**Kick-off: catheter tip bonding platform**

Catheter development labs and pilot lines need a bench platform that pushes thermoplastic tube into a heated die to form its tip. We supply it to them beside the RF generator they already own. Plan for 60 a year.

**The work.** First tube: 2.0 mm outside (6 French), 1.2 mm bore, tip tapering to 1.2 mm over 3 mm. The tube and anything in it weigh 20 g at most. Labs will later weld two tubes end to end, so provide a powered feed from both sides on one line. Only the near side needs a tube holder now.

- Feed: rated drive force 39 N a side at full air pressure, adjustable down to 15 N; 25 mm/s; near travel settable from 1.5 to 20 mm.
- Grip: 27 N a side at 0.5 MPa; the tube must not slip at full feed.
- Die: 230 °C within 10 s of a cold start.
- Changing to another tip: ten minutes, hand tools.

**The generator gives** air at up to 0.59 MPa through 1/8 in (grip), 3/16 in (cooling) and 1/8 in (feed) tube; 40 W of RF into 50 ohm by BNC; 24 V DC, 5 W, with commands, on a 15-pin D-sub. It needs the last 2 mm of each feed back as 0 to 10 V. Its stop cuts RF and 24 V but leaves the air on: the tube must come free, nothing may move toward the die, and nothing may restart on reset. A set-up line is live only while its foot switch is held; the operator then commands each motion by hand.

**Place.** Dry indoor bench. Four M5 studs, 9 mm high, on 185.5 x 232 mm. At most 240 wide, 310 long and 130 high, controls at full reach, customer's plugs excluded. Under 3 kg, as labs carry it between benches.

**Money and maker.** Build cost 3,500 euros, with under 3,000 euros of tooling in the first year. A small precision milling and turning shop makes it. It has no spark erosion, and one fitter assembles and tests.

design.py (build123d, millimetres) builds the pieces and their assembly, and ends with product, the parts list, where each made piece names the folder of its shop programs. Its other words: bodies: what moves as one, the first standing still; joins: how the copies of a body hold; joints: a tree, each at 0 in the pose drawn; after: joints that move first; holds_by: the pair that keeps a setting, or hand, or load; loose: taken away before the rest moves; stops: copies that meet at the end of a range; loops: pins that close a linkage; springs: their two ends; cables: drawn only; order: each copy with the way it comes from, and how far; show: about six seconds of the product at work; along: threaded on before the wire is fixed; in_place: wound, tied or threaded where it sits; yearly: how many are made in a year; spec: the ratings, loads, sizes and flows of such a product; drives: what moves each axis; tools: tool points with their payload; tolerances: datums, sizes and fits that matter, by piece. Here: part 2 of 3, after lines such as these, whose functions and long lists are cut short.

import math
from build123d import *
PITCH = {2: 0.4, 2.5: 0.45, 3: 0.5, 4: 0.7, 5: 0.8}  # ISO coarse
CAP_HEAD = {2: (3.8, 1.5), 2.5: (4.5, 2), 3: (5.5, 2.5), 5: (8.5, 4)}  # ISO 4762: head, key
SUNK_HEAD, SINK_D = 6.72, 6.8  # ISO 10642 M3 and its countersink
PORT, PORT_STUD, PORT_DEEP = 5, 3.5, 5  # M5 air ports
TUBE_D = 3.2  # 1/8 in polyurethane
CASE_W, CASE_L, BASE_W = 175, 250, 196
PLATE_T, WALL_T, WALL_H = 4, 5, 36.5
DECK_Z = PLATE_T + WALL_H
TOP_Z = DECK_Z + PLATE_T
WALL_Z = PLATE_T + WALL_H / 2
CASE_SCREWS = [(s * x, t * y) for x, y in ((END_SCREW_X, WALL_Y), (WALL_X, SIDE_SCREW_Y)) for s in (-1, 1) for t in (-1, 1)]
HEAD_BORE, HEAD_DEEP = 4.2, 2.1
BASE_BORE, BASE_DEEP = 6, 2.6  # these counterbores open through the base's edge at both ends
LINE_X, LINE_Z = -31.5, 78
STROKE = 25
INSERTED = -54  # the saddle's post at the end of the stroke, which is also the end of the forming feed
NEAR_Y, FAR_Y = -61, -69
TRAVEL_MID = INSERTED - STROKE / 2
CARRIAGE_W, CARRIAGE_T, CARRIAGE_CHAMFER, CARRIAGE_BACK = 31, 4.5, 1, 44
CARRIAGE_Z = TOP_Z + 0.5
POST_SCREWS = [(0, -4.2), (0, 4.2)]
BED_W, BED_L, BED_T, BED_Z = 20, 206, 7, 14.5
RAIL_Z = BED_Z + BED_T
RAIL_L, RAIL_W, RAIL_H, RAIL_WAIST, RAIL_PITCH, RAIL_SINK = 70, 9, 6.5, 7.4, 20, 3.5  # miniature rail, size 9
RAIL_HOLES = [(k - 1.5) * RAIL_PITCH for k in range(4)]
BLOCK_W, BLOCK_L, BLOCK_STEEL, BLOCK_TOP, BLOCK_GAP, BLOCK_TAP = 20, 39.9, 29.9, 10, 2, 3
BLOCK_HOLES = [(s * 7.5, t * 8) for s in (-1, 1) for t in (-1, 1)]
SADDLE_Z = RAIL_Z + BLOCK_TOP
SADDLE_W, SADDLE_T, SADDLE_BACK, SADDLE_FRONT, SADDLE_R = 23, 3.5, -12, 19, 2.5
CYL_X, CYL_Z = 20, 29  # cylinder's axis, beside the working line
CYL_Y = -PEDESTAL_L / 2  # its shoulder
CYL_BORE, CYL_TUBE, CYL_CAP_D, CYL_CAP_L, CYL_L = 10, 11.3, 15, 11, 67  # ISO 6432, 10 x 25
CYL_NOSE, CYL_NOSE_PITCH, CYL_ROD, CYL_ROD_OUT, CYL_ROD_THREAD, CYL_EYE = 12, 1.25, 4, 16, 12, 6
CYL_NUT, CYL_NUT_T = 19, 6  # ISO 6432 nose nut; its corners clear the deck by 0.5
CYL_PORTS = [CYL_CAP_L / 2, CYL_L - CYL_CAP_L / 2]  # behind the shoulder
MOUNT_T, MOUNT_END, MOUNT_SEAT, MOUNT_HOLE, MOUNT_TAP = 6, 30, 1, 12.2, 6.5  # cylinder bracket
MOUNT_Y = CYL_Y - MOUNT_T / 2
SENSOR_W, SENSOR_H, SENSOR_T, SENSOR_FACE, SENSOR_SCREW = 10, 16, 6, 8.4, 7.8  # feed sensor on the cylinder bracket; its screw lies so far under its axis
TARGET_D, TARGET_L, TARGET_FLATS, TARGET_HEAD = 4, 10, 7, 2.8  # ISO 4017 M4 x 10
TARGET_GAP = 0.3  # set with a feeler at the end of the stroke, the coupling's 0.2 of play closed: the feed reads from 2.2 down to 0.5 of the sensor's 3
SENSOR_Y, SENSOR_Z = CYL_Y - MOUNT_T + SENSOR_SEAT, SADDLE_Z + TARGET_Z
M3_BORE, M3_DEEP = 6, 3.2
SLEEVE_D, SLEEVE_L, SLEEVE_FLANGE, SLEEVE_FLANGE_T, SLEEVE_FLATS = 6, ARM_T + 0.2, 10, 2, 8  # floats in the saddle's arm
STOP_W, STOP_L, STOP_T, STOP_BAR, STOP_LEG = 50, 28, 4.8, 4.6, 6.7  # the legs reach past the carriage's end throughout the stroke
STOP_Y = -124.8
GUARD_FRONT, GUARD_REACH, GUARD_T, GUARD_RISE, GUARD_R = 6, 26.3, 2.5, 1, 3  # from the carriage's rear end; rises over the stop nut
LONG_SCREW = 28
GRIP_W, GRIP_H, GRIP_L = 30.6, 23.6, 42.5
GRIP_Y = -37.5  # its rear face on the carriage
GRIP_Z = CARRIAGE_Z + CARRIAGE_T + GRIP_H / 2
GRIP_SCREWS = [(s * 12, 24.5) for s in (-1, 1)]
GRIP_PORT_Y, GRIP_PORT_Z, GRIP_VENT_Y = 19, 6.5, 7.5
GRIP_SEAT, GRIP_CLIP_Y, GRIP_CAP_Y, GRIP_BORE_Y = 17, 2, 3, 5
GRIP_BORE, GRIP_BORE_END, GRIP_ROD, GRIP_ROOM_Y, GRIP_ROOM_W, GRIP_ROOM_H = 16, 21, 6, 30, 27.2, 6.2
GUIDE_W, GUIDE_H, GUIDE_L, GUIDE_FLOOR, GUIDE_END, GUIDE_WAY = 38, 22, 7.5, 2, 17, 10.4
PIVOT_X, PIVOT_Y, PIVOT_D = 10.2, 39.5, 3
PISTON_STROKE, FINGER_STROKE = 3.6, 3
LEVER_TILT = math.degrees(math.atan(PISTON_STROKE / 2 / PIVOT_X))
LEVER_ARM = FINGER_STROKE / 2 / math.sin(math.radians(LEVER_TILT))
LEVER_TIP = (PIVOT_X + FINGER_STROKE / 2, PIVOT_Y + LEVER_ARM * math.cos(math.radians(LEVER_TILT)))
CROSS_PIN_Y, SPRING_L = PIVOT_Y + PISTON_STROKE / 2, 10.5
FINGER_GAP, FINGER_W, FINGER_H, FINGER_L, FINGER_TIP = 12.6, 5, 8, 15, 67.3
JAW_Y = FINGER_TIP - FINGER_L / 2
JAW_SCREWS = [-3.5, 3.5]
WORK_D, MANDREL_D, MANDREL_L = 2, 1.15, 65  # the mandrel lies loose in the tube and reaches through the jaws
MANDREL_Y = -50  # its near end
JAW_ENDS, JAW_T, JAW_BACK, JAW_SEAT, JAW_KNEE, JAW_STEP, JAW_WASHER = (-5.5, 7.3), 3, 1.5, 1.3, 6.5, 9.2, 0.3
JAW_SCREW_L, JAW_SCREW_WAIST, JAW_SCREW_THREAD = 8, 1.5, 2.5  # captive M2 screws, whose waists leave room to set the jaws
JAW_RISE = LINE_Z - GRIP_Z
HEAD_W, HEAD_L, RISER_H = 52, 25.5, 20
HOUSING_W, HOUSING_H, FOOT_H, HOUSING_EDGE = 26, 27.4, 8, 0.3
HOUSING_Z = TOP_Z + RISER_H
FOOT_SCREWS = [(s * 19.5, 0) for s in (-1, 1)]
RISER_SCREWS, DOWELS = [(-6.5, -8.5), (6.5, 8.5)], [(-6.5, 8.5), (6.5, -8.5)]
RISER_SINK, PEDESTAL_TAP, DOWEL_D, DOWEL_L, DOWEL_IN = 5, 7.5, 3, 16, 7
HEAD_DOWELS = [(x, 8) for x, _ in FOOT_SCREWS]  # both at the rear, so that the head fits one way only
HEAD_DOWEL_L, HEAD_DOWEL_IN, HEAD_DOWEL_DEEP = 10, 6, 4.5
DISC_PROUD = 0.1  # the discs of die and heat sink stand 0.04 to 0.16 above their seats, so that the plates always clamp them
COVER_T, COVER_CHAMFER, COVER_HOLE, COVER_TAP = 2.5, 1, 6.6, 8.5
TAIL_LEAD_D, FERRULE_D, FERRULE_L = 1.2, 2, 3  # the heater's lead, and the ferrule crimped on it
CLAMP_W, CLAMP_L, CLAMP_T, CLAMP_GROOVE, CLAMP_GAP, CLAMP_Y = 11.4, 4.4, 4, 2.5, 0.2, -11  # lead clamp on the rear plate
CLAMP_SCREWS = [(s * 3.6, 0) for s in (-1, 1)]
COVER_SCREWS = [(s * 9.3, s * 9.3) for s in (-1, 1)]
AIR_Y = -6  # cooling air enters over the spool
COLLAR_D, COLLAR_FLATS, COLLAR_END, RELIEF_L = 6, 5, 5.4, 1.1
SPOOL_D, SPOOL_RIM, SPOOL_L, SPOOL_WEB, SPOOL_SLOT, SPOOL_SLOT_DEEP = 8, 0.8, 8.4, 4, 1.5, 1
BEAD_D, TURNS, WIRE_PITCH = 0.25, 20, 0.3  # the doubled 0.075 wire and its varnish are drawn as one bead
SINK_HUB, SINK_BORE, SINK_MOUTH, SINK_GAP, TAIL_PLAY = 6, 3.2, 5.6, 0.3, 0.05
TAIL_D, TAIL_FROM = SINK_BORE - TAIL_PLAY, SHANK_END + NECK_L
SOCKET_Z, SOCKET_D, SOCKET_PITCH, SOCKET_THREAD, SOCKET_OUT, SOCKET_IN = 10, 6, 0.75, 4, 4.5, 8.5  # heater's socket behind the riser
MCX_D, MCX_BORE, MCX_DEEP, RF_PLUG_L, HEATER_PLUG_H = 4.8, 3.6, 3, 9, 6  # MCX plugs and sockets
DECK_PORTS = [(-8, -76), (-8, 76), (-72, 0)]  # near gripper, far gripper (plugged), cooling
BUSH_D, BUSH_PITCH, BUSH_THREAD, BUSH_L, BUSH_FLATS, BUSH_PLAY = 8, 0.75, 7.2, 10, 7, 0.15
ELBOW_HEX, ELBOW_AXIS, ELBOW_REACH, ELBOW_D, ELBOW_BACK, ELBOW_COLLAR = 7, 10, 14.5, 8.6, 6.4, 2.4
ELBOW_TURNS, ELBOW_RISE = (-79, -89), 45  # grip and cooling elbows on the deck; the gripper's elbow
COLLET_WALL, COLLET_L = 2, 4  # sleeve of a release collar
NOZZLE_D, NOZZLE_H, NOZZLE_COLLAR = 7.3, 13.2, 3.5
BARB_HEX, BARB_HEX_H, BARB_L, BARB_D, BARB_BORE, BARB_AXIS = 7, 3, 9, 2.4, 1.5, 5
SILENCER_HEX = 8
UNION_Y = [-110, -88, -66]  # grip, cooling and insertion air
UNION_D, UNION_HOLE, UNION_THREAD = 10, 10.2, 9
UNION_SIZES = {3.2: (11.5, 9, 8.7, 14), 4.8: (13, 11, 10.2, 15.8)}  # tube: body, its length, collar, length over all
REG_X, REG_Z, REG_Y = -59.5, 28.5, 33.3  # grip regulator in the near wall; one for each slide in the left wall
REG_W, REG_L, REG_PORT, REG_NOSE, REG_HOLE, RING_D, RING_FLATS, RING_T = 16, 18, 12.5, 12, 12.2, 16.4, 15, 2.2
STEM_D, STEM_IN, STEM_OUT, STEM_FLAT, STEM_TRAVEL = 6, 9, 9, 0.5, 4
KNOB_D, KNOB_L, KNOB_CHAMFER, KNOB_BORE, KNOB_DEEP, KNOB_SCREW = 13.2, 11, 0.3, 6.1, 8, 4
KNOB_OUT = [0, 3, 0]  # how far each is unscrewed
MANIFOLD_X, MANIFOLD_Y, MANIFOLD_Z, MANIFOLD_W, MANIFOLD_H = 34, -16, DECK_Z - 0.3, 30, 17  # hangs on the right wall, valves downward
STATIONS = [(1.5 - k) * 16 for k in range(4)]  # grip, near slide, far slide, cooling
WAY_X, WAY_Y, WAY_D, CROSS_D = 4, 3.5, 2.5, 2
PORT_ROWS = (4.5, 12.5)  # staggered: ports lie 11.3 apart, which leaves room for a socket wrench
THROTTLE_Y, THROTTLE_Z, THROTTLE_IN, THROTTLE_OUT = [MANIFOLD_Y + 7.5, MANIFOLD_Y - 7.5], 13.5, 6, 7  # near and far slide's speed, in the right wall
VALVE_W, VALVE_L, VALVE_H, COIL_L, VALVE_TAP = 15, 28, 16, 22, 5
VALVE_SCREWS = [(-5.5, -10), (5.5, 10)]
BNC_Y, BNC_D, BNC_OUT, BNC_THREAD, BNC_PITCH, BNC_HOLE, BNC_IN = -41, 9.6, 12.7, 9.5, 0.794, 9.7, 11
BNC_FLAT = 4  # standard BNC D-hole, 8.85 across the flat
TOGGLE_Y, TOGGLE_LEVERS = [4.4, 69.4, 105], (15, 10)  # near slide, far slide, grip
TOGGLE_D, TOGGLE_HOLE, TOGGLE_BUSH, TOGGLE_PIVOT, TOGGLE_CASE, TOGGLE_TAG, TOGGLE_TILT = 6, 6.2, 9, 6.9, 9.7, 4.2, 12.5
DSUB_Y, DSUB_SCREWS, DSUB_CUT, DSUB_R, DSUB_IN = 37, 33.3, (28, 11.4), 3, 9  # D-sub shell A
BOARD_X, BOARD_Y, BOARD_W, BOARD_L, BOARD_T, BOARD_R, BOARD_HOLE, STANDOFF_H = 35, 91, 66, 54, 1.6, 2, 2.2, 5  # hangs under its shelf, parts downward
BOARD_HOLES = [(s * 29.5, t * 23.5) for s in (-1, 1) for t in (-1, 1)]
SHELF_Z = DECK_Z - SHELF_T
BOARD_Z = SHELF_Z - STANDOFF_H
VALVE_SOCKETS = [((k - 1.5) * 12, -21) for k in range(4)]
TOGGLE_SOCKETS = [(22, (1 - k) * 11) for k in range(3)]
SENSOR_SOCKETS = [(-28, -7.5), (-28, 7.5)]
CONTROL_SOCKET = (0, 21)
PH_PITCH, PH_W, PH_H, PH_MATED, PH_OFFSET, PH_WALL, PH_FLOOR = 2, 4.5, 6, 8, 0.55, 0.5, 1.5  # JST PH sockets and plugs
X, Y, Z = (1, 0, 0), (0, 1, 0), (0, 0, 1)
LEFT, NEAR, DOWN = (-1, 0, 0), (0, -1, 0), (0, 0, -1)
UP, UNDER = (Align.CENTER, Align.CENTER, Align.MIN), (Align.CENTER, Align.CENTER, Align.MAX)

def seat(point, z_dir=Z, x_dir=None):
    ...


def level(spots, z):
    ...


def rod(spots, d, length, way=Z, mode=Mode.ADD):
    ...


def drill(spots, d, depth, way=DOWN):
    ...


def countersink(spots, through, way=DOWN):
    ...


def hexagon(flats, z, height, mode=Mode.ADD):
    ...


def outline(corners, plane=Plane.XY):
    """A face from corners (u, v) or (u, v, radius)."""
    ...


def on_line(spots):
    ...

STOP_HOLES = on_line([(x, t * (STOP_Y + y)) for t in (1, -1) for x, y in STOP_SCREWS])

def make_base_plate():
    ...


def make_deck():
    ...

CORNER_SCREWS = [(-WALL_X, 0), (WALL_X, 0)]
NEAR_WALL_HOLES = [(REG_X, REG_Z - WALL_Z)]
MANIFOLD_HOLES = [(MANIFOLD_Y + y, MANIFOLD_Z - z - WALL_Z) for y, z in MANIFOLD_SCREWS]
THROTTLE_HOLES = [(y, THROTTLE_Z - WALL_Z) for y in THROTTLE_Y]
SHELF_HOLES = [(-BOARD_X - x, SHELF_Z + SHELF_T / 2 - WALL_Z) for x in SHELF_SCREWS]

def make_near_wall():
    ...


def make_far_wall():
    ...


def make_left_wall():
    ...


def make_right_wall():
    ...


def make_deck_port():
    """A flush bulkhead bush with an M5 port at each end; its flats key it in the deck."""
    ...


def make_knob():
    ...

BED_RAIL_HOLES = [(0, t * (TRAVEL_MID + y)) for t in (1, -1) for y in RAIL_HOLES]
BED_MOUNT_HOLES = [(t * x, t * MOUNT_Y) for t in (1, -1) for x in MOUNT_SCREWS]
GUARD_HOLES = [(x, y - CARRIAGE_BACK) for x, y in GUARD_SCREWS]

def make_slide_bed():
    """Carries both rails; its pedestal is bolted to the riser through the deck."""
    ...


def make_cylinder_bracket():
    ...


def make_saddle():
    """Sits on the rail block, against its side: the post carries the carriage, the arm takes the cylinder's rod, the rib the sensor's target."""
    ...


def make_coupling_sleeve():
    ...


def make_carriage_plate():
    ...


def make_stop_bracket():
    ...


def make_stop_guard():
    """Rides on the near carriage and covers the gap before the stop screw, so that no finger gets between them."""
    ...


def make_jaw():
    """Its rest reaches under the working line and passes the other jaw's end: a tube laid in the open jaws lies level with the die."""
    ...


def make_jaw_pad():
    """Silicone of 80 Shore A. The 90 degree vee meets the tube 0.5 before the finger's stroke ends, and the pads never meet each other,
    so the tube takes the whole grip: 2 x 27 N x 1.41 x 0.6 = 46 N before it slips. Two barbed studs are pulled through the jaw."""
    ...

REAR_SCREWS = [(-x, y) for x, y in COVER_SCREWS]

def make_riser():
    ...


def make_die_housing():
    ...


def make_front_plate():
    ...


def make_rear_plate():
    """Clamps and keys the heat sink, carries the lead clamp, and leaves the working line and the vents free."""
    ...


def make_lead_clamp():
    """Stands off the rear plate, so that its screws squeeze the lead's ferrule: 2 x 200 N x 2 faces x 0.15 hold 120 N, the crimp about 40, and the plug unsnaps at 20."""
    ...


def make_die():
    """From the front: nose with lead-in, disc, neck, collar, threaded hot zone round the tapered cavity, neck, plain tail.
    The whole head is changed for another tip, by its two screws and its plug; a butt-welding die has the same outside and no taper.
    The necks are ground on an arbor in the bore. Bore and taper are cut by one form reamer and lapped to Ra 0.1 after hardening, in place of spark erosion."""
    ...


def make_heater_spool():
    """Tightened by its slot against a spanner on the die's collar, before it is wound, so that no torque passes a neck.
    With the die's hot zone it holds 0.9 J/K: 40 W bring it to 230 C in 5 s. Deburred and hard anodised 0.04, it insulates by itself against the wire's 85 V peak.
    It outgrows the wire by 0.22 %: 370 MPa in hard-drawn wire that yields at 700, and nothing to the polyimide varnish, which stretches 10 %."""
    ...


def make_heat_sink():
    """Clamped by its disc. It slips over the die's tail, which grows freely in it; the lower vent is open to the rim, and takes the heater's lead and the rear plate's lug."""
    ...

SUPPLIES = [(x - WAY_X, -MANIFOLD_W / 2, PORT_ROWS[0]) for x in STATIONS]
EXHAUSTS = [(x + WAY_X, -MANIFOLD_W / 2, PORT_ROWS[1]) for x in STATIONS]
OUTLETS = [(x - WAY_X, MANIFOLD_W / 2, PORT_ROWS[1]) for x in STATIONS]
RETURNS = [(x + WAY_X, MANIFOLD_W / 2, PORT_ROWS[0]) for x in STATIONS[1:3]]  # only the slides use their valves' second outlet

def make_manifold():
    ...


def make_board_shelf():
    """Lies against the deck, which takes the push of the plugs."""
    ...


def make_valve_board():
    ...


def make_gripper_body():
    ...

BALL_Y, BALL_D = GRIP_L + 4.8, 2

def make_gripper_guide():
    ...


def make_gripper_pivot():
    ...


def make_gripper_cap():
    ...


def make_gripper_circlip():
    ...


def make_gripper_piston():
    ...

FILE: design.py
def make_gripper_spring():
    with BuildPart() as spring:
        Cylinder(6, SPRING_L, align=UP)
        Cylinder(5, SPRING_L, align=UP, mode=Mode.SUBTRACT)
    return spring.part


def make_gripper_lever():
    """A bell crank: the fork takes the piston's cross pin, the round tip drives a finger."""
    with BuildPart() as lever:
        Cylinder(2.75, GRIP_ROOM_H - 0.1)
        with BuildSketch():
            Polygon((-2, 0), (2, 0), (0.9, 5), (0.9, LEVER_ARM), (-0.9, LEVER_ARM), (-0.9, 5), align=None)
            with Locations((0, LEVER_ARM)):
                Circle(1.5)
        extrude(amount=1.5, both=True)
        with BuildSketch(Plane.XY.offset(0.15)):
            Rectangle(PIVOT_X + 1.5, 4.4, align=(Align.MAX, Align.CENTER))
            with Locations((-PIVOT_X - 1, 0)):
                SlotOverall(4.4, 2.04, mode=Mode.SUBTRACT)
        extrude(amount=1.35)
        Cylinder(PIVOT_D / 2 + 0.02, GRIP_ROOM_H, mode=Mode.SUBTRACT)
    return lever.part


def make_gripper_finger():
    inner, back, root = FINGER_GAP / 2 - FINGER_STROKE, GRIP_L + GUIDE_FLOOR + 0.3, FINGER_TIP - FINGER_L
    with BuildPart() as finger:
        with Locations(((FINGER_GAP + FINGER_W) / 2, JAW_Y, 0)):
            Box(FINGER_W, FINGER_L, FINGER_H)
        chamfer(finger.edges().group_by(Axis.Y)[-1], 0.4)
        with Locations(((inner + GUIDE_END) / 2, (back + root) / 2, 0)):
            Box(GUIDE_END - inner, root - back, GUIDE_WAY - 0.2)
        rod([(inner, BALL_Y, s * GUIDE_WAY / 2) for s in (-1, 1)], BALL_D, GUIDE_END - inner, X)  # ball rows
        with Locations((LEVER_TIP[0], back, 0)):
            Box(3.04, 10.4, 3.4, mode=Mode.SUBTRACT)
        drill([(FINGER_GAP / 2, JAW_Y + y, 0) for y in JAW_SCREWS], 2.5, FINGER_W, X)  # M3, drawn at their core
    return finger.part


# ---------------------------------------------------------------- bought: rails and cylinders
def rail_bar(length, play):
    w, n, h = RAIL_W / 2 + play, RAIL_WAIST / 2 + play, RAIL_H
    half = [(w, -play), (w, h * 0.45), (n, h * 0.58), (n, h * 0.68), (w, h * 0.8), (w, h * 0.95 + play), (w - h * 0.05, h + play)]
    with BuildPart() as bar:
        extrude(outline(half + [(-x, z) for x, z in half[::-1]], Plane.XZ), amount=length / 2, both=True)
    return bar.part


def make_rail():
    with BuildPart() as rail:
        add(rail_bar(RAIL_L, 0))
        with Locations(*[(0, y, RAIL_H) for y in RAIL_HOLES]):
            CounterBoreHole(1.75, M3_BORE / 2, RAIL_SINK)
    return rail.part


def make_rail_block():
    with BuildPart() as block:
        with Locations((0, 0, BLOCK_GAP)):
            Box(BLOCK_W, BLOCK_STEEL, BLOCK_TOP - BLOCK_GAP, align=UP)
            Box(BLOCK_W - 0.6, BLOCK_L, BLOCK_TOP - BLOCK_GAP - 0.4, align=UP)  # end caps
        add(rail_bar(BLOCK_L, 0.15), mode=Mode.SUBTRACT)
        drill(level(BLOCK_HOLES, BLOCK_TOP), 3, BLOCK_TAP)
    return block.part


def make_cylinder_body():
    """The unused thread on its rear eye is left off."""
    with BuildPart() as body:
        rod([(0, 0, 0), (0, 0, CYL_CAP_L - CYL_L)], CYL_CAP_D, CYL_CAP_L, DOWN)
        chamfer(body.edges().filter_by(GeomType.CIRCLE), 0.5)
        rod([(0, 0, 0)], CYL_TUBE, CYL_L, DOWN)
        rod([(0, 0, 0)], CYL_NOSE, CYL_NOSE)
        chamfer(body.edges().group_by(Axis.Z)[-1], 0.75)
        with Locations((0, 0, -CYL_L)):
            Box(8, 2 * CYL_EYE, CYL_EYE, align=UNDER)
        rod([(-4, 0, -CYL_L - CYL_EYE)], 2 * CYL_EYE, 8, X)
        drill([(-4, 0, -CYL_L - CYL_EYE)], 4, 8, X)
        drill([(0, 0, -CYL_CAP_L)], CYL_BORE, CYL_L - 2 * CYL_CAP_L)
        drill([(0, 0, CYL_NOSE)], CYL_ROD + 0.2, CYL_NOSE + CYL_CAP_L)
        drill([(0, CYL_CAP_D / 2, -z) for z in CYL_PORTS], PORT, PORT_DEEP, NEAR)
    return body.part


def make_cylinder_rod():
    low = CYL_CAP_L - CYL_L
    with BuildPart() as piston_rod:
        rod([(0, 0, low)], CYL_BORE - 0.2, CYL_L - 2 * CYL_CAP_L - STROKE)
        rod([(0, 0, low)], CYL_ROD, CYL_ROD_OUT + CYL_ROD_THREAD - low)
        chamfer(piston_rod.edges().group_by(Axis.Z)[-1], 0.4)
    return piston_rod.part


def make_feed_sensor():
    """Lies on its back, with its origin on the sensing axis; the screw and the lead are toward -y."""
    with BuildPart() as sensor:
        with Locations((0, (SENSOR_FACE - SENSOR_H) / 2, 0)):
            Box(SENSOR_W, SENSOR_H, SENSOR_T - 0.2, align=UP)
        fillet(sensor.edges().filter_by(Axis.Z), 1)
        rod([(0, 0, 0)], SENSOR_FACE - 0.4, SENSOR_T)  # sensing face
        countersink([(0, -SENSOR_SCREW, SENSOR_T - 0.2)], SENSOR_T)
    return sensor.part


# ---------------------------------------------------------------- bought: air fittings (each seats on z = 0, its M5 stud pointing down)
def make_elbow_stud():
    with BuildPart() as stud:
        hexagon(ELBOW_HEX, 1, 5)
        rod([(0, 0, 0)], ELBOW_HEX - 0.4, 1)  # gasket
        rod([(0, 0, 0)], PORT, PORT_STUD, DOWN)
        rod([(0, 0, 6)], 4, 1.6)  # spigot
        drill([(0, 0, -PORT_STUD)], 2, ELBOW_AXIS + PORT_STUD, Z)
    return stud.part


def make_elbow_body():
    end = ELBOW_REACH - ELBOW_COLLAR
    with BuildPart() as body:
        with BuildSketch(Plane.XY.offset(ELBOW_AXIS)):
            Polygon((-3.6, 0), (end, 0), (end, ELBOW_D / 2), (3.6, ELBOW_D / 2 - 0.2), (2.2, ELBOW_BACK / 2), (-2.4, ELBOW_BACK / 2), (-3.3, 2.5), (-3.6, 1.6), align=None)
        revolve(axis=Axis((0, 0, ELBOW_AXIS), X))
        rod([(0, 0, 6)], ELBOW_HEX + 0.2, ELBOW_AXIS - 5.5)
        drill([(0, 0, ELBOW_AXIS)], 2, ELBOW_AXIS)
        drill([(-1, 0, ELBOW_AXIS)], 2.2, ELBOW_REACH, X)
        drill([(2, 0, ELBOW_AXIS)], TUBE_D + 0.2, ELBOW_REACH, X)
        drill([(0, 0, 6)], 4, 1.6, Z)
        drill([(end, 0, ELBOW_AXIS)], TUBE_D + COLLET_WALL, COLLET_L, LEFT)
    return body.part


def release_collar(d, height, bore, waist=0, edge=0.5):
    with BuildPart() as collar:
        Cylinder(d / 2, height, align=UP)
        if waist:
            with Locations((0, 0, height / 2)):
                Torus(d / 2, waist, mode=Mode.SUBTRACT)
        fillet(collar.edges().group_by(Axis.Z)[-1], edge)
        rod([(0, 0, 0)], bore + COLLET_WALL, COLLET_L, DOWN)
        drill([(0, 0, height)], bore + 0.2, height + COLLET_L)
    return collar.part


def make_nozzle_fitting():
    with BuildPart() as body:
        Cylinder(NOZZLE_D / 2, NOZZLE_H, align=UP)
        with Locations((0, 0, 0.45), (0, 0, 1)):
            Torus(NOZZLE_D / 2, 0.15, mode=Mode.SUBTRACT)  # edges of the gasket
        rod([(0, 0, 0)], PORT, PORT_STUD, DOWN)
        drill([(0, 0, NOZZLE_H)], 2, NOZZLE_H + PORT_STUD)
        drill([(0, 0, NOZZLE_H)], TUBE_D + 0.2, NOZZLE_H - 3)
        drill([(0, 0, NOZZLE_H)], TUBE_D + COLLET_WALL, COLLET_L)
    return body.part


def make_port_plug():
    with BuildPart() as plug:
        hexagon(6.4, 0, 4)
        rod([(0, 0, 0)], PORT, PORT_STUD, DOWN)
        with Locations((0, 0, 4)):
            Box(1, 8, 1.2, align=UNDER, mode=Mode.SUBTRACT)
    return plug.part


def make_barb(ways=None):
    """Straight, or with a barb along each of the ways: an elbow or a tee."""
    with BuildPart() as barb:
        hexagon(BARB_HEX, 0, BARB_AXIS + 2.5 if ways else BARB_HEX_H)
        rod([(0, 0, 0)], PORT, PORT_STUD, DOWN)
        start = (0, 0, BARB_AXIS if ways else 0)
        for way in ways or [Z]:
            rod([start], BARB_D, BARB_L, way)
        for way in ways or [Z]:
            drill([start], BARB_BORE, BARB_L, way)
        drill([(0, 0, -PORT_STUD)], BARB_BORE + 0.2, PORT_STUD + start[2] + 1, Z)
    return barb.part


def make_silencer():
    with BuildPart() as silencer:
        hexagon(SILENCER_HEX, 0, BARB_HEX_H)
        rod([(0, 0, 0)], PORT, PORT_STUD, DOWN)
        rod([(0, 0, 0)], SILENCER_HEX - 2, 7)  # sintered cap
        drill([(0, 0, -PORT_STUD)], 2, 9, Z)
    return silencer.part


def make_throttle():
    """Its shoulder seats inside the wall. The needle, which its seal ring keeps from turning, is drawn as one with the body."""
    with BuildPart() as throttle:
        hexagon(10, -THROTTLE_IN, THROTTLE_IN)
        rod([(0, 0, 0)], BUSH_D, WALL_T + 2.5)
        rod([(0, 0, 0)], 6, WALL_T + THROTTLE_OUT - 2)  # sintered sleeve
        rod([(0, 0, 0)], 3.5, WALL_T + THROTTLE_OUT)  # needle
        with Locations((0, 0, WALL_T + THROTTLE_OUT)):
            Box(0.6, 4, 1, align=UNDER, mode=Mode.SUBTRACT)
        drill([(0, 0, -THROTTLE_IN)], PORT, PORT_DEEP, Z)
        drill([(0, 0, -THROTTLE_IN)], 2, THROTTLE_IN + WALL_T + 4, Z)
    return throttle.part


def make_union(tube):
    d, length = UNION_SIZES[tube][:2]
    with BuildPart() as union:
        Cylinder(d / 2, length, align=UP)
        chamfer(union.edges().group_by(Axis.Z)[-1], 0.8)
        hexagon(14, 0, 6)
        rod([(0, 0, 0)], UNION_D, UNION_THREAD, DOWN)
        rod([(0, 0, -UNION_THREAD)], BARB_D, BARB_L - BARB_HEX_H, DOWN)
        drill([(0, 0, length)], tube + 0.2, length)
        drill([(0, 0, length)], tube + COLLET_WALL, COLLET_L)
        drill([(0, 0, 0)], BARB_BORE, UNION_THREAD + BARB_L)
    return union.part


def make_union_collar(tube):
    _, length, d, reach = UNION_SIZES[tube]
    return release_collar(d, reach - length, tube, 0.7)


def make_regulator():
    """Its shoulder seats inside the wall; inlet below, outlet at the side."""
    with BuildPart() as body:
        Box(REG_W, REG_W, REG_L, align=UNDER)
        chamfer(body.edges().filter_by(Axis.Z), 2)
        rod([(0, 0, 0)], REG_NOSE, WALL_T + RING_T)
        drill([(0, 0, WALL_T + RING_T)], STEM_D, STEM_IN)
        drill([(0, -REG_W / 2, -REG_PORT)], PORT, PORT_DEEP, Y)
        drill([(REG_W / 2, 0, -REG_PORT)], PORT, PORT_DEEP, LEFT)
    return body.part


def make_regulator_stem():
    with BuildPart() as stem:
        rod([(0, 0, -STEM_IN)], STEM_D, STEM_IN + STEM_OUT)
        with Locations((0, -STEM_D / 2, STEM_OUT)):
            Box(STEM_D, 2 * STEM_FLAT, KNOB_DEEP - 1, align=UNDER, mode=Mode.SUBTRACT)
    return stem.part


def make_ring_nut():
    with BuildPart() as nut:
        hexagon(RING_FLATS, 0, RING_T)
        Cylinder(RING_D / 2, RING_T, align=UP, mode=Mode.INTERSECT)
        drill([(0, 0, RING_T)], REG_NOSE, RING_T)
    return nut.part


def make_valve_body():
    with BuildPart() as body:
        Box(VALVE_W, VALVE_L, VALVE_H, align=UP)
        chamfer(body.edges().filter_by(Axis.Y).group_by(Axis.Z)[-1], 0.5)
        rod([(0, VALVE_L / 2, VALVE_H / 2)], 6, COIL_L - 4, Y)  # armature tube
        drill(level(VALVE_SCREWS, VALVE_H), 2.2, VALVE_H)
        drill([(s * WAY_X, t * WAY_Y, 0) for s in (-1, 1) for t in (-1, 1)], WAY_D, 4, Z)
    return body.part


def make_valve_coil():
    with BuildPart() as coil:
        with Locations((0, (VALVE_L + COIL_L) / 2, 1)):
            Box(VALVE_W - 1, COIL_L, VALVE_H - 1, align=UP)
        fillet(coil.edges().filter_by(Axis.Y), 1.5)
        drill([(0, VALVE_L / 2, VALVE_H / 2)], 6, COIL_L - 4, Y)
    return coil.part


# ---------------------------------------------------------------- bought: electrics
def make_winding():
    with BuildPart() as winding:
        with BuildSketch(Plane.XZ):
            with Locations((SPOOL_D / 2, 0)):
                Rectangle(BEAD_D / 2, TURNS * WIRE_PITCH, align=(Align.MIN, Align.MIN))
            with Locations(*[((SPOOL_D + BEAD_D) / 2 + 0.02, (k + 0.5) * WIRE_PITCH) for k in range(TURNS)]):
                Circle(BEAD_D / 2)
        revolve(axis=Axis.Z)
    return winding.part


def make_heater_socket():
    with BuildPart() as socket:
        hexagon(7, 0, 1.5)
        rod([(0, 0, 0)], MCX_D, SOCKET_OUT)
        rod([(0, 0, 0)], SOCKET_D, SOCKET_THREAD, DOWN)
        rod([(0, 0, 0)], 3.2, SOCKET_IN, DOWN)  # crimp ferrule
        drill([(0, 0, SOCKET_OUT)], MCX_BORE, MCX_DEEP)
    return socket.part


def make_heater_plug():
    with BuildPart() as plug:
        Box(MCX_D, MCX_D, MCX_D, align=UP)
        rod([(0, 0, 0)], MCX_BORE, MCX_DEEP, DOWN)
        rod([(0, 0, MCX_D / 2)], 2.4, HEATER_PLUG_H, NEAR)  # crimp ferrule
    return plug.part


def make_rf_plug():
    """Slim enough to pass the riser's tapped hole, the deck and the bed: the RF lead goes in ready made."""
    with BuildPart() as plug:
        Cylinder(MCX_D / 2, 5, align=UP)
        rod([(0, 0, 0)], MCX_BORE, MCX_DEEP, DOWN)
        rod([(0, 0, 0)], 3.2, RF_PLUG_L)  # crimp ferrule
    return plug.part


def make_bnc_socket():
    with BuildPart() as socket:
        Cylinder(6.35, 2, align=UP)
        Cylinder(BNC_D / 2, BNC_OUT, align=UP)
        rod([(0, -5.5, BNC_OUT - 4)], 2, 11, Y)  # bayonet pins
        drill([(0, 0, BNC_OUT)], 8.3, 8.5)
        rod([(0, 0, 2)], 4.7, BNC_OUT - 5)
        drill([(0, 0, BNC_OUT)], 1.3, 8)
        rod([(0, 0, 0)], BNC_THREAD, BNC_IN - 2, DOWN)
        with Locations((0, BNC_FLAT - 0.1 + BNC_D / 2, 0)):
            Box(BNC_D, BNC_D, BNC_IN, align=UNDER, mode=Mode.SUBTRACT)
        rod([(0, 0, 0)], MCX_D, BNC_IN, DOWN)
        drill([(0, 0, -BNC_IN)], MCX_BORE, MCX_DEEP, Z)
    return socket.part


def make_dsub():
    with BuildPart() as plug:
        with BuildSketch():
            RectangleRounded(39.2, 12.5, 1)
        extrude(amount=1)
        with BuildSketch() as shell:
            Trapezoid(26, 9.1, 80)
            fillet(shell.vertices(), 2.4)
        extrude(amount=7)
        extrude(shell.sketch, amount=-WALL_T)
        with BuildSketch(Plane.XY.offset(1)) as mouth:
            Trapezoid(25.2, 8.3, 80)
            fillet(mouth.vertices(), 2)
        extrude(amount=6, mode=Mode.SUBTRACT)
        rod([((k - 7) * 1.37, 1.42 if k % 2 else -1.42, -DSUB_IN) for k in range(15)], 1, DSUB_IN + 6)
        drill([(s * DSUB_SCREWS / 2, 0, 1) for s in (-1, 1)], 3.2, 1)
    return plug.part


def make_board_socket(ways):
    """Its origin is in the middle of the row of pins, which are left out."""
    length = ways * PH_PITCH + 1.9
    with BuildPart() as socket:
        with Locations((0, -PH_OFFSET, 0)):
            Box(length, PH_W, PH_H, align=UP)
        with Locations((0, -PH_OFFSET, PH_FLOOR)):
            Box(length - 2 * PH_WALL, PH_W - 2 * PH_WALL, PH_H, align=UP, mode=Mode.SUBTRACT)
        with Locations((0, PH_W / 2 - PH_OFFSET, PH_FLOOR)):
            Box(length - 4.9, 2 * PH_WALL, PH_H, align=UP, mode=Mode.SUBTRACT)  # keyway
    return socket.part


def make_board_plug(ways):
    length = ways * PH_PITCH + 1.9
    with BuildPart() as plug:
        with Locations((0, -PH_OFFSET, PH_FLOOR)):
            Box(length - 2 * PH_WALL + 0.06, PH_W - 2 * PH_WALL, PH_MATED - PH_FLOOR, align=UP)
        with Locations((0, -PH_OFFSET, PH_MATED)):
            Box(length, PH_W, 1, align=UNDER)
        with Locations((0, PH_W / 2 - PH_OFFSET - PH_WALL, PH_FLOOR)):
            Box(length - 5.1, 2 * PH_WALL, PH_MATED - PH_FLOOR, align=UP)  # key
    return plug.part


def make_toggle_bush():
    with BuildPart() as bush:
        Box(13.2, 7.9, 0.6, align=UNDER)
        Cylinder(TOGGLE_D / 2, TOGGLE_BUSH, align=UP)
        chamfer(bush.edges().group_by(Axis.Z)[-1], 0.4)
        drill([(0, 0, TOGGLE_BUSH)], 4.42, 4.5)
    return bush.part


def make_toggle_case():
    with BuildPart() as case:
        with Locations((0, 0, -0.6)):
            Box(12.8, 7.5, TOGGLE_CASE - 0.6, align=UNDER)
        with Locations((0, 0, -TOGGLE_CASE)):
            with GridLocations(4.7, 1, 3, 1):
                Box(0.8, 2, TOGGLE_TAG, align=UNDER)
    return case.part


def make_toggle_lever(length):
    reach = TOGGLE_BUSH - TOGGLE_PIVOT + length - 1.5
    with BuildPart() as lever:
        Sphere(2.16)
        Cone(1, 1.5, reach, align=UP)
        with Locations((0, 0, reach)):
            Sphere(1.5)
    return lever.part


# ---------------------------------------------------------------- bought: fasteners
def make_cap_screw(d, length):
    head, key = CAP_HEAD[d]
    with BuildPart() as screw:
        Cylinder(head / 2, d, align=UP)
        chamfer(screw.edges().group_by(Axis.Z)[-1], d / 10)
        Cylinder(d / 2, length, align=UNDER)
        chamfer(screw.edges().group_by(Axis.Z)[0], d / 8)
        hexagon(key, 0.45 * d, d, Mode.SUBTRACT)
    return screw.part


def make_captive_screw():
    blank = make_cap_screw(2, JAW_SCREW_L)
    with BuildPart() as screw:
        add(blank)
        Cylinder(1, JAW_SCREW_L - JAW_SCREW_THREAD, align=UNDER, mode=Mode.SUBTRACT)
        Cylinder(JAW_SCREW_WAIST / 2, JAW_SCREW_L - JAW_SCREW_THREAD, align=UNDER)
    return screw.part


def make_target_bolt():
    with BuildPart() as bolt:
        hexagon(TARGET_FLATS, 0, TARGET_HEAD)
        Cylinder(TARGET_D / 2, TARGET_L, align=UNDER)
        chamfer(bolt.edges().group_by(Axis.Z)[0], TARGET_D / 8)
    return bolt.part

def make_sunk_screw(length):
    with BuildPart() as screw:
        Cone(1.5, SUNK_HEAD / 2, SUNK_HEAD / 2 - 1.5, align=UNDER)
        Cylinder(1.5, length, align=UNDER)
        chamfer(screw.edges().group_by(Axis.Z)[0], 0.3)
        hexagon(2, -1.3, 2, Mode.SUBTRACT)
    return screw.part


def make_set_screw():
    with BuildPart() as screw:
        Cylinder(1.5, 4, align=UNDER)
        chamfer(screw.edges().group_by(Axis.Z)[0], 0.36)
        hexagon(1.5, -1.6, 2, Mode.SUBTRACT)
    return screw.part


def make_nut(d, flats, height):
    with BuildPart() as nut:
        hexagon(flats, 0, height)
        drill([(0, 0, height)], d, height)
    return nut.part


def make_ring(bore, d, height):
    with BuildPart() as ring:
        Cylinder(d / 2, height, align=UP)
        drill([(0, 0, height)], bore, height)
    return ring.part


def make_pin(d, length):
    with BuildPart() as pin:
        Cylinder(d / 2, length, align=UP)
        chamfer(pin.edges().filter_by(GeomType.CIRCLE), d / 10)
    return pin.part


def make_standoff(d, flats, height, stud, deep):
    with BuildPart() as standoff:
        hexagon(flats, 0, height)
        rod([(0, 0, 0)], d, stud, DOWN)
        drill([(0, 0, height)], d, deep)
    return standoff.part


# ---------------------------------------------------------------- places
SIDES = [Location((LINE_X, 0, 0)), Location((LINE_X, 0, 0), (0, 0, 180))]
SLIDES = [side * Pos(0, y, 0) for side, y in zip(SIDES, (NEAR_Y, FAR_Y))]
CYLINDERS = [side * seat((CYL_X, CYL_Y, CYL_Z), NEAR, LEFT) for side in SIDES]
COUPLINGS = [slide * seat((CYL_X, SADDLE_FRONT, CYL_Z), NEAR, X) for slide in SLIDES]
SENSORS = [side * seat((0, SENSOR_Y, SENSOR_Z), NEAR, X) for side in SIDES]
TARGETS = [slide * seat((0, SADDLE_FRONT, SENSOR_Z), Y, X) for slide in SLIDES]
TARGET_OUT = SENSOR_Y - SENSOR_T - TARGET_GAP - TARGET_HEAD - INSERTED - SADDLE_FRONT
GRIPPER = SLIDES[0] * Pos(0, GRIP_Y, GRIP_Z)
HANDS = [GRIPPER, GRIPPER * Rot(0, 180, 0)]  # right, left
JAWS = [GRIPPER * Pos(0, JAW_Y, 0) * Rot(0, 0, turn) * Pos(FINGER_GAP / 2, 0, 0) for turn in (0, 180)]
DIE = seat((LINE_X, -HEAD_L / 2 - DISC_PROUD, LINE_Z), Y, X)
COVERS = [DIE * Rot(180, 0, 0), seat((LINE_X, HEAD_L / 2 + DISC_PROUD, LINE_Z), Y, LEFT)]
CLAMP = COVERS[1] * Pos(0, CLAMP_Y, COVER_T)
NOZZLE = Pos(LINE_X, AIR_Y, HOUSING_Z + HOUSING_H)
WALLS = [seat((0, WALL_T - CASE_L / 2, WALL_Z), NEAR, X), seat((0, CASE_L / 2 - WALL_T, WALL_Z), Y, LEFT),
         seat((WALL_T - CASE_W / 2, 0, WALL_Z), LEFT, NEAR), seat((CASE_W / 2 - WALL_T, 0, WALL_Z), X, Y)]  # near, far, left, right
REGULATORS = [WALLS[0] * Pos(*NEAR_WALL_HOLES[0]), WALLS[2] * Pos(REG_Y, 0), WALLS[2] * Pos(-REG_Y, 0)]
STEMS = [place * Pos(0, 0, WALL_T + RING_T + out) for place, out in zip(REGULATORS, KNOB_OUT)]
KNOBS = [place * Pos(0, 0, STEM_OUT - KNOB_DEEP) for place in STEMS]
UNIONS = [WALLS[3] * Pos(y, 0, WALL_T) for y in UNION_Y]
BNC, DSUB = WALLS[3] * Pos(BNC_Y, 0, WALL_T), WALLS[3] * Pos(DSUB_Y, 0, WALL_T)
TOGGLES = [WALLS[3] * Pos(y, 0) * Rot(0, 0, 90) for y in TOGGLE_Y]
THROTTLES = [WALLS[3] * Pos(*spot) for spot in THROTTLE_HOLES]
HEATER_SOCKET = seat((LINE_X, HEAD_L / 2, TOP_Z + SOCKET_Z), Y, X)
HEATER_PLUG, RF_PLUG = HEATER_SOCKET * Pos(0, 0, SOCKET_OUT) * Rot(0, 0, 90), BNC * seat((0, 0, -BNC_IN), DOWN, X)
MANIFOLD, BOARD = seat((MANIFOLD_X, MANIFOLD_Y, MANIFOLD_Z), DOWN, LEFT), seat((BOARD_X, BOARD_Y, BOARD_Z), DOWN, X)
SOCKETS = {ways: [BOARD * Pos(x, y, BOARD_T) * Rot(0, 0, turn) for spots, turn in rows for x, y in spots]
           for ways, rows in {2: [(VALVE_SOCKETS, 0)], 3: [(TOGGLE_SOCKETS, 90), (SENSOR_SOCKETS, -90)], 9: [([CONTROL_SOCKET], 0)]}.items()}
VALVES = [MANIFOLD * Pos(x, 0, MANIFOLD_H) for x in STATIONS]
ELBOWS = [Pos(*DECK_PORTS[0], TOP_Z) * Rot(0, 0, ELBOW_TURNS[0]), Pos(*DECK_PORTS[2], TOP_Z) * Rot(0, 0, ELBOW_TURNS[1]),
          GRIPPER * seat((-GRIP_W / 2, GRIP_PORT_Y, GRIP_PORT_Z), LEFT, NEAR) * Rot(0, 0, ELBOW_RISE)]
SUPPLY_BARBS, EXHAUST_PORTS = ([MANIFOLD * seat(p, NEAR, X) for p in mouths] for mouths in (SUPPLIES, EXHAUSTS))
OUTLET_BARBS, RETURN_BARBS = ([MANIFOLD * seat(p, Y, X) for p in mouths] for mouths in (OUTLETS, RETURNS))
DECK_BARBS = [seat((x, y, TOP_Z - BUSH_L), DOWN, X) * Rot(0, 0, turn) for (x, y), turn in zip(DECK_PORTS, (0, 66, -90))]
REG_INLETS = [place * seat((0, -REG_W / 2, -REG_PORT), NEAR, X) for place in REGULATORS]
REG_OUTLETS = [place * seat((REG_W / 2, 0, -REG_PORT), X, DOWN) for place in REGULATORS]
CYL_ELBOWS = [place * seat((0, CYL_CAP_D / 2, -z), Y, Z) * Rot(0, 0, turn) for place, turns in zip(CYLINDERS, ((180, -90), (-25, 0))) for z, turn in zip(CYL_PORTS, turns)]
THROTTLE_ELBOWS = [place * seat((0, 0, -THROTTLE_IN), DOWN, LEFT) * Rot(0, 0, turn) for place, turn in zip(THROTTLES, (-30, 0))]
BARBS = SUPPLY_BARBS + EXHAUST_PORTS[1:3] + OUTLET_BARBS[1:] + RETURN_BARBS + DECK_BARBS[:1] + REG_OUTLETS
BARB_ELBOWS = CYL_ELBOWS + REG_INLETS[::2] + DECK_BARBS[1:] + THROTTLE_ELBOWS

if __name__ == "__main__":
    case_screw, m3x8, sunk_screw, long_screw = make_cap_screw(2, 6), make_cap_screw(3, 8), make_sunk_screw(10), make_cap_screw(2.5, LONG_SCREW)
    deck_port, knob, bracket, saddle, sleeve = make_deck_port(), make_knob(), make_cylinder_bracket(), make_saddle(), make_coupling_sleeve()
    carriage, jaw, pad, lever, finger = make_carriage_plate(), make_jaw(), make_jaw_pad(), make_gripper_lever(), make_gripper_finger()
    rail, block, cylinder, piston_rod, sensor = make_rail(), make_rail_block(), make_cylinder_body(), make_cylinder_rod(), make_feed_sensor()
    elbow_stud, elbow_body, elbow_collar = make_elbow_stud(), make_elbow_body(), release_collar(ELBOW_D, ELBOW_COLLAR, TUBE_D, edge=0.9)
    barb, barb_elbow, silencer, regulator, stem = make_barb(), make_barb([X]), make_silencer(), make_regulator(), make_regulator_stem()
    valve, coil, toggle_bush, toggle_case = make_valve_body(), make_valve_coil(), make_toggle_bush(), make_toggle_case()
    assembly = Compound(children=[
        Location() * make_base_plate(),  # Base plate-1
        WALLS[0] * make_near_wall(),  # Near wall-1
        WALLS[1] * make_far_wall(),  # Far wall-1
        WALLS[2] * make_left_wall(),  # Left wall-1
        WALLS[3] * make_right_wall(),  # Right wall-1
        Pos(0, 0, DECK_Z) * make_deck(),  # Deck-1
        *[wall * Pos(x, y, WALL_T - HEAD_DEEP) * case_screw for wall in WALLS[:2] for x, y in CORNER_SCREWS],  # Corner screw
        *[seat((x, y, BASE_DEEP), DOWN) * case_screw for x, y in CASE_SCREWS],  # Base screw
        *[Pos(x, y, TOP_Z - HEAD_DEEP) * case_screw for x, y in CASE_SCREWS],  # Deck screw
        *[Pos(x, y, TOP_Z) * deck_port for x, y in DECK_PORTS],  # Deck port
        *[seat((x, y, DECK_Z), DOWN, X) * make_nut(BUSH_D, 10, 2) for x, y in DECK_PORTS],  # Deck port nut
        Pos(LINE_X, 0, BED_Z) * make_slide_bed(),  # Slide bed-1
        *[Pos(x, y, DECK_Z - DOWEL_IN) * make_pin(DOWEL_D, DOWEL_L) for x, y in on_line(DOWELS)],  # Dowel
        *[side * Pos(0, TRAVEL_MID, RAIL_Z) * rail for side in SIDES],  # Rail
        *[Pos(x, y, RAIL_Z + RAIL_H - RAIL_SINK) * m3x8 for x, y in on_line(BED_RAIL_HOLES)],  # Rail screw
        *[slide * Pos(0, 0, RAIL_Z) * block for slide in SLIDES],  # Rail block
        *[side * Pos(0, MOUNT_Y, RAIL_Z - MOUNT_SEAT) * bracket for side in SIDES],  # Cylinder bracket
        *[seat((x, y, BED_Z + M3_DEEP), DOWN) * m3x8 for x, y in on_line(BED_MOUNT_HOLES)],  # Bracket screw
        *[place * cylinder for place in CYLINDERS],  # Cylinder
        *[place * sensor for place in SENSORS],  # Feed sensor
        *[place * Pos(0, -SENSOR_SCREW, SENSOR_T - 0.24) * sunk_screw for place in SENSORS],  # Sensor screw
        *[place * Pos(0, 0, INSERTED - y) * piston_rod for place, y in zip(CYLINDERS, (NEAR_Y, FAR_Y))],  # Cylinder rod
        *[place * Pos(0, 0, MOUNT_T) * Rot(0, 0, 30) * make_nut(CYL_NOSE, CYL_NUT, CYL_NUT_T) for place in CYLINDERS],  # Cylinder nut
        *[place * sleeve for place in COUPLINGS],  # Coupling sleeve
        *[place * Pos(0, 0, SLEEVE_L) * make_ring(4.3, 9, 0.8) for place in COUPLINGS],  # Coupling washer
        *[place * Pos(0, 0, SLEEVE_L + 0.8) * make_nut(CYL_ROD, 7, 2) for place in COUPLINGS],  # Coupling nut
        *[slide * Pos(0, 0, SADDLE_Z) * saddle for slide in SLIDES],  # Saddle
        *[slide * Pos(x, y, SADDLE_Z + SADDLE_T) * make_cap_screw(3, 6) for slide in SLIDES for x, y in BLOCK_HOLES],  # Saddle screw
        *[place * Pos(0, 0, TARGET_OUT) * make_target_bolt() for place in TARGETS],  # Target bolt
        *[place * make_nut(TARGET_D, TARGET_FLATS, 2) for place in TARGETS],  # Target nut
        *[slide * Pos(0, 0, CARRIAGE_Z) * carriage for slide in SLIDES],  # Carriage plate
        *[slide * Pos(x, y, CARRIAGE_Z + CARRIAGE_T - 0.04) * sunk_screw for slide in SLIDES for x, y in POST_SCREWS],  # Carriage screw
        Pos(LINE_X, STOP_Y, TOP_Z) * make_stop_bracket(),  # Stop bracket-1
        *[Pos(x, y, TOP_Z + STOP_T) * make_cap_screw(2.5, 8) for x, y in STOP_HOLES[:2]],  # Stop bracket screw
        seat((LINE_X, NEAR_Y - CARRIAGE_BACK - LONG_SCREW, TOP_Z + STOP_T / 2), NEAR, X) * long_screw,  # Stop screw-1
        seat((LINE_X, STOP_Y, TOP_Z + STOP_T / 2), NEAR, X) * Rot(0, 0, 20) * make_nut(2.5, 5, 2),  # Stop nut-1
        SLIDES[0] * Pos(0, -CARRIAGE_BACK, CARRIAGE_Z + CARRIAGE_T) * make_stop_guard(),  # Stop guard-1
        *[SLIDES[0] * Pos(x, y, CARRIAGE_Z + CARRIAGE_T + GUARD_T) * case_screw for x, y in GUARD_HOLES],  # Guard screw
        GRIPPER * make_gripper_body(),  # Gripper body-1
        GRIPPER * make_gripper_guide(),  # Gripper guide-1
        GRIPPER * make_gripper_cap(),  # Gripper cap-1
        GRIPPER * make_gripper_circlip(),  # Gripper circlip-1
        GRIPPER * make_gripper_piston(),  # Gripper piston-1
        GRIPPER * seat((0, GRIP_BORE_Y, 0), Y) * make_gripper_spring(),  # Gripper spring-1
        *[hand * Pos(PIVOT_X, PIVOT_Y) * make_gripper_pivot() for hand in HANDS],  # Gripper pivot
        *[hand * Pos(PIVOT_X, PIVOT_Y) * Rot(0, 0, -LEVER_TILT) * lever for hand in HANDS],  # Gripper lever
        *[hand * finger for hand in HANDS],  # Gripper finger
        *[GRIPPER * Pos(x, y, GRIP_H / 2) * long_screw for x, y in GRIP_SCREWS],  # Gripper screw
        *[place * jaw for place in JAWS],  # Jaw
        *[place * seat((-JAW_SEAT, 0, JAW_RISE), LEFT, Z) * pad for place in JAWS],  # Jaw pad
        *[place * seat((FINGER_W, y, 0), X) * make_ring(2.2, 5, JAW_WASHER) for place in JAWS for y in JAW_SCREWS],  # Jaw washer
        *[place * seat((FINGER_W + JAW_WASHER, y, 0), X) * make_captive_screw() for place in JAWS for y in JAW_SCREWS],  # Jaw screw
        Pos(LINE_X, 0, TOP_Z) * make_riser(),  # Riser-1
        *[Pos(x, y, HOUSING_Z - RISER_SINK) * make_cap_screw(3, 25) for x, y in on_line(RISER_SCREWS)],  # Riser screw
        *[Pos(x, y, HOUSING_Z - HEAD_DOWEL_IN) * make_pin(DOWEL_D, HEAD_DOWEL_L) for x, y in on_line(HEAD_DOWELS)],  # Head dowel
        Pos(LINE_X, 0, HOUSING_Z) * make_die_housing(),  # Die housing-1
        *[Pos(x, y, HOUSING_Z + FOOT_H) * make_cap_screw(5, 16) for x, y in on_line(FOOT_SCREWS)],  # Housing screw
        COVERS[0] * make_front_plate(),  # Front plate-1
        COVERS[1] * make_rear_plate(),  # Rear plate-1
        *[place * Pos(x, y, COVER_T - 0.04) * sunk_screw for place, spots in zip(COVERS, (COVER_SCREWS, REAR_SCREWS)) for x, y in spots],  # Plate screw
        CLAMP * seat((0, -FERRULE_L / 2, FERRULE_D / 2), Y) * make_ring(TAIL_LEAD_D, FERRULE_D, FERRULE_L),  # Lead ferrule-1
        CLAMP * Pos(0, 0, CLAMP_GAP) * make_lead_clamp(),  # Lead clamp-1
        *[CLAMP * Pos(x, y, CLAMP_GAP + CLAMP_T) * case_screw for x, y in CLAMP_SCREWS],  # Clamp screw
        DIE * make_die(),  # Die-1
        DIE * Pos(0, 0, COLLAR_END) * make_heater_spool(),  # Heater spool-1
        DIE * Pos(0, 0, COLLAR_END + WIRE_PITCH) * make_winding(),  # Heater winding-1
        DIE * Pos(0, 0, TAIL_FROM + SINK_GAP) * make_heat_sink(),  # Heat sink-1
        seat((LINE_X, MANDREL_Y, LINE_Z), Y, X) * make_pin(MANDREL_D, MANDREL_L),  # Mandrel-1
        HEATER_SOCKET * make_heater_socket(),  # Heater socket-1
        HEATER_PLUG * make_heater_plug(),  # Heater plug-1
        NOZZLE * make_nozzle_fitting(),  # Cooling fitting-1
        NOZZLE * Pos(0, 0, NOZZLE_H) * release_collar(NOZZLE_D - 0.2, NOZZLE_COLLAR, TUBE_D, 0.15),  # Cooling fitting collar-1
        *[place * elbow_stud for place in ELBOWS],  # Elbow stud
        *[place * elbow_body for place in ELBOWS],  # Elbow body
        *[place * seat((ELBOW_REACH - ELBOW_COLLAR, 0, ELBOW_AXIS), X) * elbow_collar for place in ELBOWS],  # Elbow collar
        Pos(*DECK_PORTS[1], TOP_Z) * Rot(0, 0, -35) * make_port_plug(),  # Port plug-1
        *[place * regulator for place in REGULATORS],  # Regulator
        *[place * stem for place in STEMS],  # Regulator stem
        *[place * Pos(0, 0, WALL_T) * make_ring_nut() for place in REGULATORS],  # Regulator ring nut
        *[place * knob for place in KNOBS],  # Knob
        *[place * seat((0, STEM_FLAT - STEM_D / 2 - 4, KNOB_SCREW), NEAR) * make_set_screw() for place in KNOBS],  # Knob screw
        *[place * make_union(3.2) for place in UNIONS[::2]],  # Union
        *[place * Pos(0, 0, UNION_SIZES[3.2][1]) * make_union_collar(3.2) for place in UNIONS[::2]],  # Union collar
        UNIONS[1] * make_union(4.8),  # Cooling union-1
        UNIONS[1] * Pos(0, 0, UNION_SIZES[4.8][1]) * make_union_collar(4.8),  # Cooling union collar-1
        *[place * seat((0, 0, -WALL_T), DOWN, Y) * make_nut(UNION_D, 14, 3) for place in UNIONS],  # Union nut
        BNC * make_bnc_socket(),  # RF socket-1
        BNC * seat((0, 0, -WALL_T), DOWN, Y) * make_nut(BNC_THREAD, 12.7, 2.4),  # RF socket nut-1
        RF_PLUG * make_rf_plug(),  # RF plug-1
        DSUB * make_dsub(),  # Control connector-1
        *[DSUB * Pos(s * DSUB_SCREWS / 2, 0, 1) * make_standoff(3, 4.8, 5, 6, 4) for s in (-1, 1)],  # Jack screw
        *[place * toggle_bush for place in TOGGLES],  # Toggle bush
        *[place * toggle_case for place in TOGGLES],  # Toggle case
        *[place * Pos(0, 0, TOGGLE_PIVOT) * make_toggle_lever(TOGGLE_LEVERS[0]) for place in TOGGLES[:2]],  # Long toggle lever
        TOGGLES[2] * Pos(0, 0, TOGGLE_PIVOT) * make_toggle_lever(TOGGLE_LEVERS[1]),  # Short toggle lever-1
        *[place * Pos(0, 0, WALL_T) * make_nut(TOGGLE_D, 8, 2) for place in TOGGLES],  # Toggle nut
        MANIFOLD * make_manifold(),  # Manifold-1
        *[WALLS[3] * Pos(x, y, WALL_T - 0.04) * sunk_screw for x, y in MANIFOLD_HOLES],  # Manifold screw
        *[place * valve for place in VALVES],  # Valve
        *[place * coil for place in VALVES],  # Valve coil
        *[place * Pos(x, y, VALVE_H) * make_cap_screw(2, 20) for place in VALVES for x, y in VALVE_SCREWS],  # Valve screw
        *[place * silencer for place in EXHAUST_PORTS[::3]],  # Silencer
        *[place * make_throttle() for place in THROTTLES],  # Exhaust throttle
        *[place * Pos(0, 0, WALL_T) * make_nut(BUSH_D, 10, 2) for place in THROTTLES],  # Throttle nut
        *[place * barb for place in BARBS],  # Barb
        *[place * barb_elbow for place in BARB_ELBOWS],  # Barb elbow
        REG_INLETS[1] * make_barb([X, LEFT]),  # Barb tee-1
        OUTLET_BARBS[0] * make_barb([Z, X]),  # Barb run tee-1
        Pos(BOARD_X, BOARD_Y, SHELF_Z) * make_board_shelf(),  # Board shelf-1
        *[WALLS[1] * Pos(x, y, WALL_T - HEAD_DEEP) * case_screw for x, y in SHELF_HOLES],  # Shelf screw
        BOARD * make_valve_board(),  # Valve board-1
        *[BOARD * Pos(x, y, -STANDOFF_H) * make_standoff(2, 4, STANDOFF_H, 3, 3.5) for x, y in BOARD_HOLES],  # Standoff
        *[BOARD * Pos(x, y, BOARD_T) * make_cap_screw(2, 4) for x, y in BOARD_HOLES],  # Board screw
        *[place * make_board_socket(2) for place in SOCKETS[2]],  # Two-way socket
        *[place * make_board_socket(3) for place in SOCKETS[3]],  # Three-way socket
        *[place * make_board_socket(9) for place in SOCKETS[9]],  # Nine-way socket
        *[place * make_board_plug(2) for place in SOCKETS[2]],  # Two-way plug
        *[place * make_board_plug(3) for place in SOCKETS[3]],  # Three-way plug
        *[place * make_board_plug(9) for place in SOCKETS[9]],  # Nine-way plug
    ])


# ---------------------------------------------------------------- product
ALU, BLACK, BRIGHT = "aluminium 6061-T6", "#232326 anodised aluminium", "aluminium"
GRIPPER_UNIT = "parallel gripper with single-acting air cylinder, 16 bore, 6 stroke, normally open, narrow fingers, 0.25 to 0.7 MPa"
CYLINDER_UNIT = "low-friction round air cylinder 10 x 25, ISO 6432, magnetic piston, 47 N at 6 bar"
RAIL_UNIT = "profile rail and carriage miniature 9, long, 70 long, 2.55 kN"
ELBOW_UNIT = "one-touch elbow M5, 1/8 in tube, 10 bar"
NOZZLE_UNIT = "one-touch fitting M5, 1/8 in tube, round body, 10 bar"
UNION_UNIT, BIG_UNION_UNIT = "bulkhead union M10x1, 1/8 in push-in to barb, 10 bar", "bulkhead union M10x1, 3/16 in push-in to barb, 10 bar"
REGULATOR_UNIT = "miniature relieving air regulator M5, panel mount, 0 to 7 bar"
VALVE_UNIT = "miniature pneumatic solenoid valve 4/2, base mounted with gasket, 24 V DC 1 W, 7 bar"
TOGGLE_UNIT = "miniature bat-handle switch, three positions, M6 bush, 3 A 28 V DC"


def made(folder, material, finish, **more):
    return {"folder": folder, "material": material, "finish": finish, **more}


def bought(name, material, finish, grams, *threads):
    return {"bought": name, "material": material, "finish": finish, "grams": grams, **({"threads": list(threads)} if threads else {})}


def standard(name, finish="stainless steel"):
    return {"bought": name, "finish": finish}


def thread(male, d, pitch, start, way, length):
    return {"male": male, "d": d, "pitch": pitch, "from": list(start), "to": [a + b * length for a, b in zip(start, way)]}


def air_port(mouth, way):
    return thread(False, PORT, PITCH[PORT], mouth, way, PORT_DEEP)


def panel_nut(d, pitch, flats, height, grams, finish="nickel"):
    return bought(f"thin panel nut M{d}x{pitch}, hexagon {flats}, {height} thick, brass", "brass", finish, grams, thread(False, d, pitch, (0, 0, 0), Z, height))


def copies(name, *numbers):
    return [f"{name}-{k}" for k in numbers]


def span(name, first, last):
    return copies(name, *range(first, last + 1))


def point(place, local=(0, 0, 0)):
    return [round(v, 3) for v in (place * Pos(*local)).position]


def heading(place, local=Z):
    return [round(b - a, 3) for a, b in zip(point(place), point(place, local))]


def put(names, way=Z, travel=30, **more):
    return {"put": [names] if isinstance(names, str) else names, "from": list(way), "travel": travel, **more}


def lead(d, finish, radius, corners, body="case"):
    """A tube or lead along straight runs, bent at each corner."""
    spots = [Vector(*c) for c in corners]
    ways = [(b - a).normalized() for a, b in zip(spots, spots[1:])]
    through = [(spots[0], ways[0])]
    for corner, before, after in zip(spots[1:], ways, ways[1:]):
        back = radius * math.tan(math.radians(before.get_angle(after)) / 2)
        through += [(corner - before * back, before), (corner + after * back, after)]
    through.append((spots[-1], ways[-1]))
    through = [t for t, following in zip(through, through[1:]) if (following[0] - t[0]).length > 0.3] + through[-1:]
    return {"d": d, "finish": finish, "through": [[body, [round(v, 2) for v in p], [round(v, 3) for v in w]] for p, w in through]}


STUD = thread(True, PORT, PITCH[PORT], (0, 0, 0), DOWN, PORT_STUD)
UNION_STUD = thread(True, UNION_D, 1, (0, 0, 0), DOWN, UNION_THREAD)
TUBE_BEND, LEAD_BEND = 10, 6.5
CROSS_Z = BED_Z + BED_T / 2
HIGH, MID = (MANIFOLD_Z - row for row in PORT_ROWS)
LOW = 7  # leads and exhaust tubes run along the base
LOOP_X, LOOP_Z = 22, HOUSING_Z - 3  # the heater's service loop, behind the riser: the head lifts 25 with its plug in


def tube(*corners):
    return lead(TUBE_D, "black plastic", TUBE_BEND, corners)


def hose(*spots):
    """An outer tube, curving freely through its points: (body, point), at the ends with a direction."""
    through = [[body, list(p), way[0] if way else [round(v, 3) for v in (Vector(*spots[k + 1][1]) - Vector(*spots[k - 1][1])).normalized()]]
               for k, (body, p, *way) in enumerate(spots)]
    return {"d": TUBE_D, "finish": "black plastic", "through": through}


def on_barb(place, way=None):
    return point(place, (way * BARB_L, 0, BARB_AXIS) if way else (0, 0, BARB_L))


def on_union(k):
    return point(UNIONS[k], (0, 0, BARB_HEX_H - BARB_L - UNION_THREAD))


def into_socket(spot, z):
    x, y, top = point(BOARD, (*spot, BOARD_T + PH_MATED))
    return (x, y, z), (x, y, top)


def in_elbow(k):
    return point(ELBOWS[k], (ELBOW_REACH - 1, 0, ELBOW_AXIS))
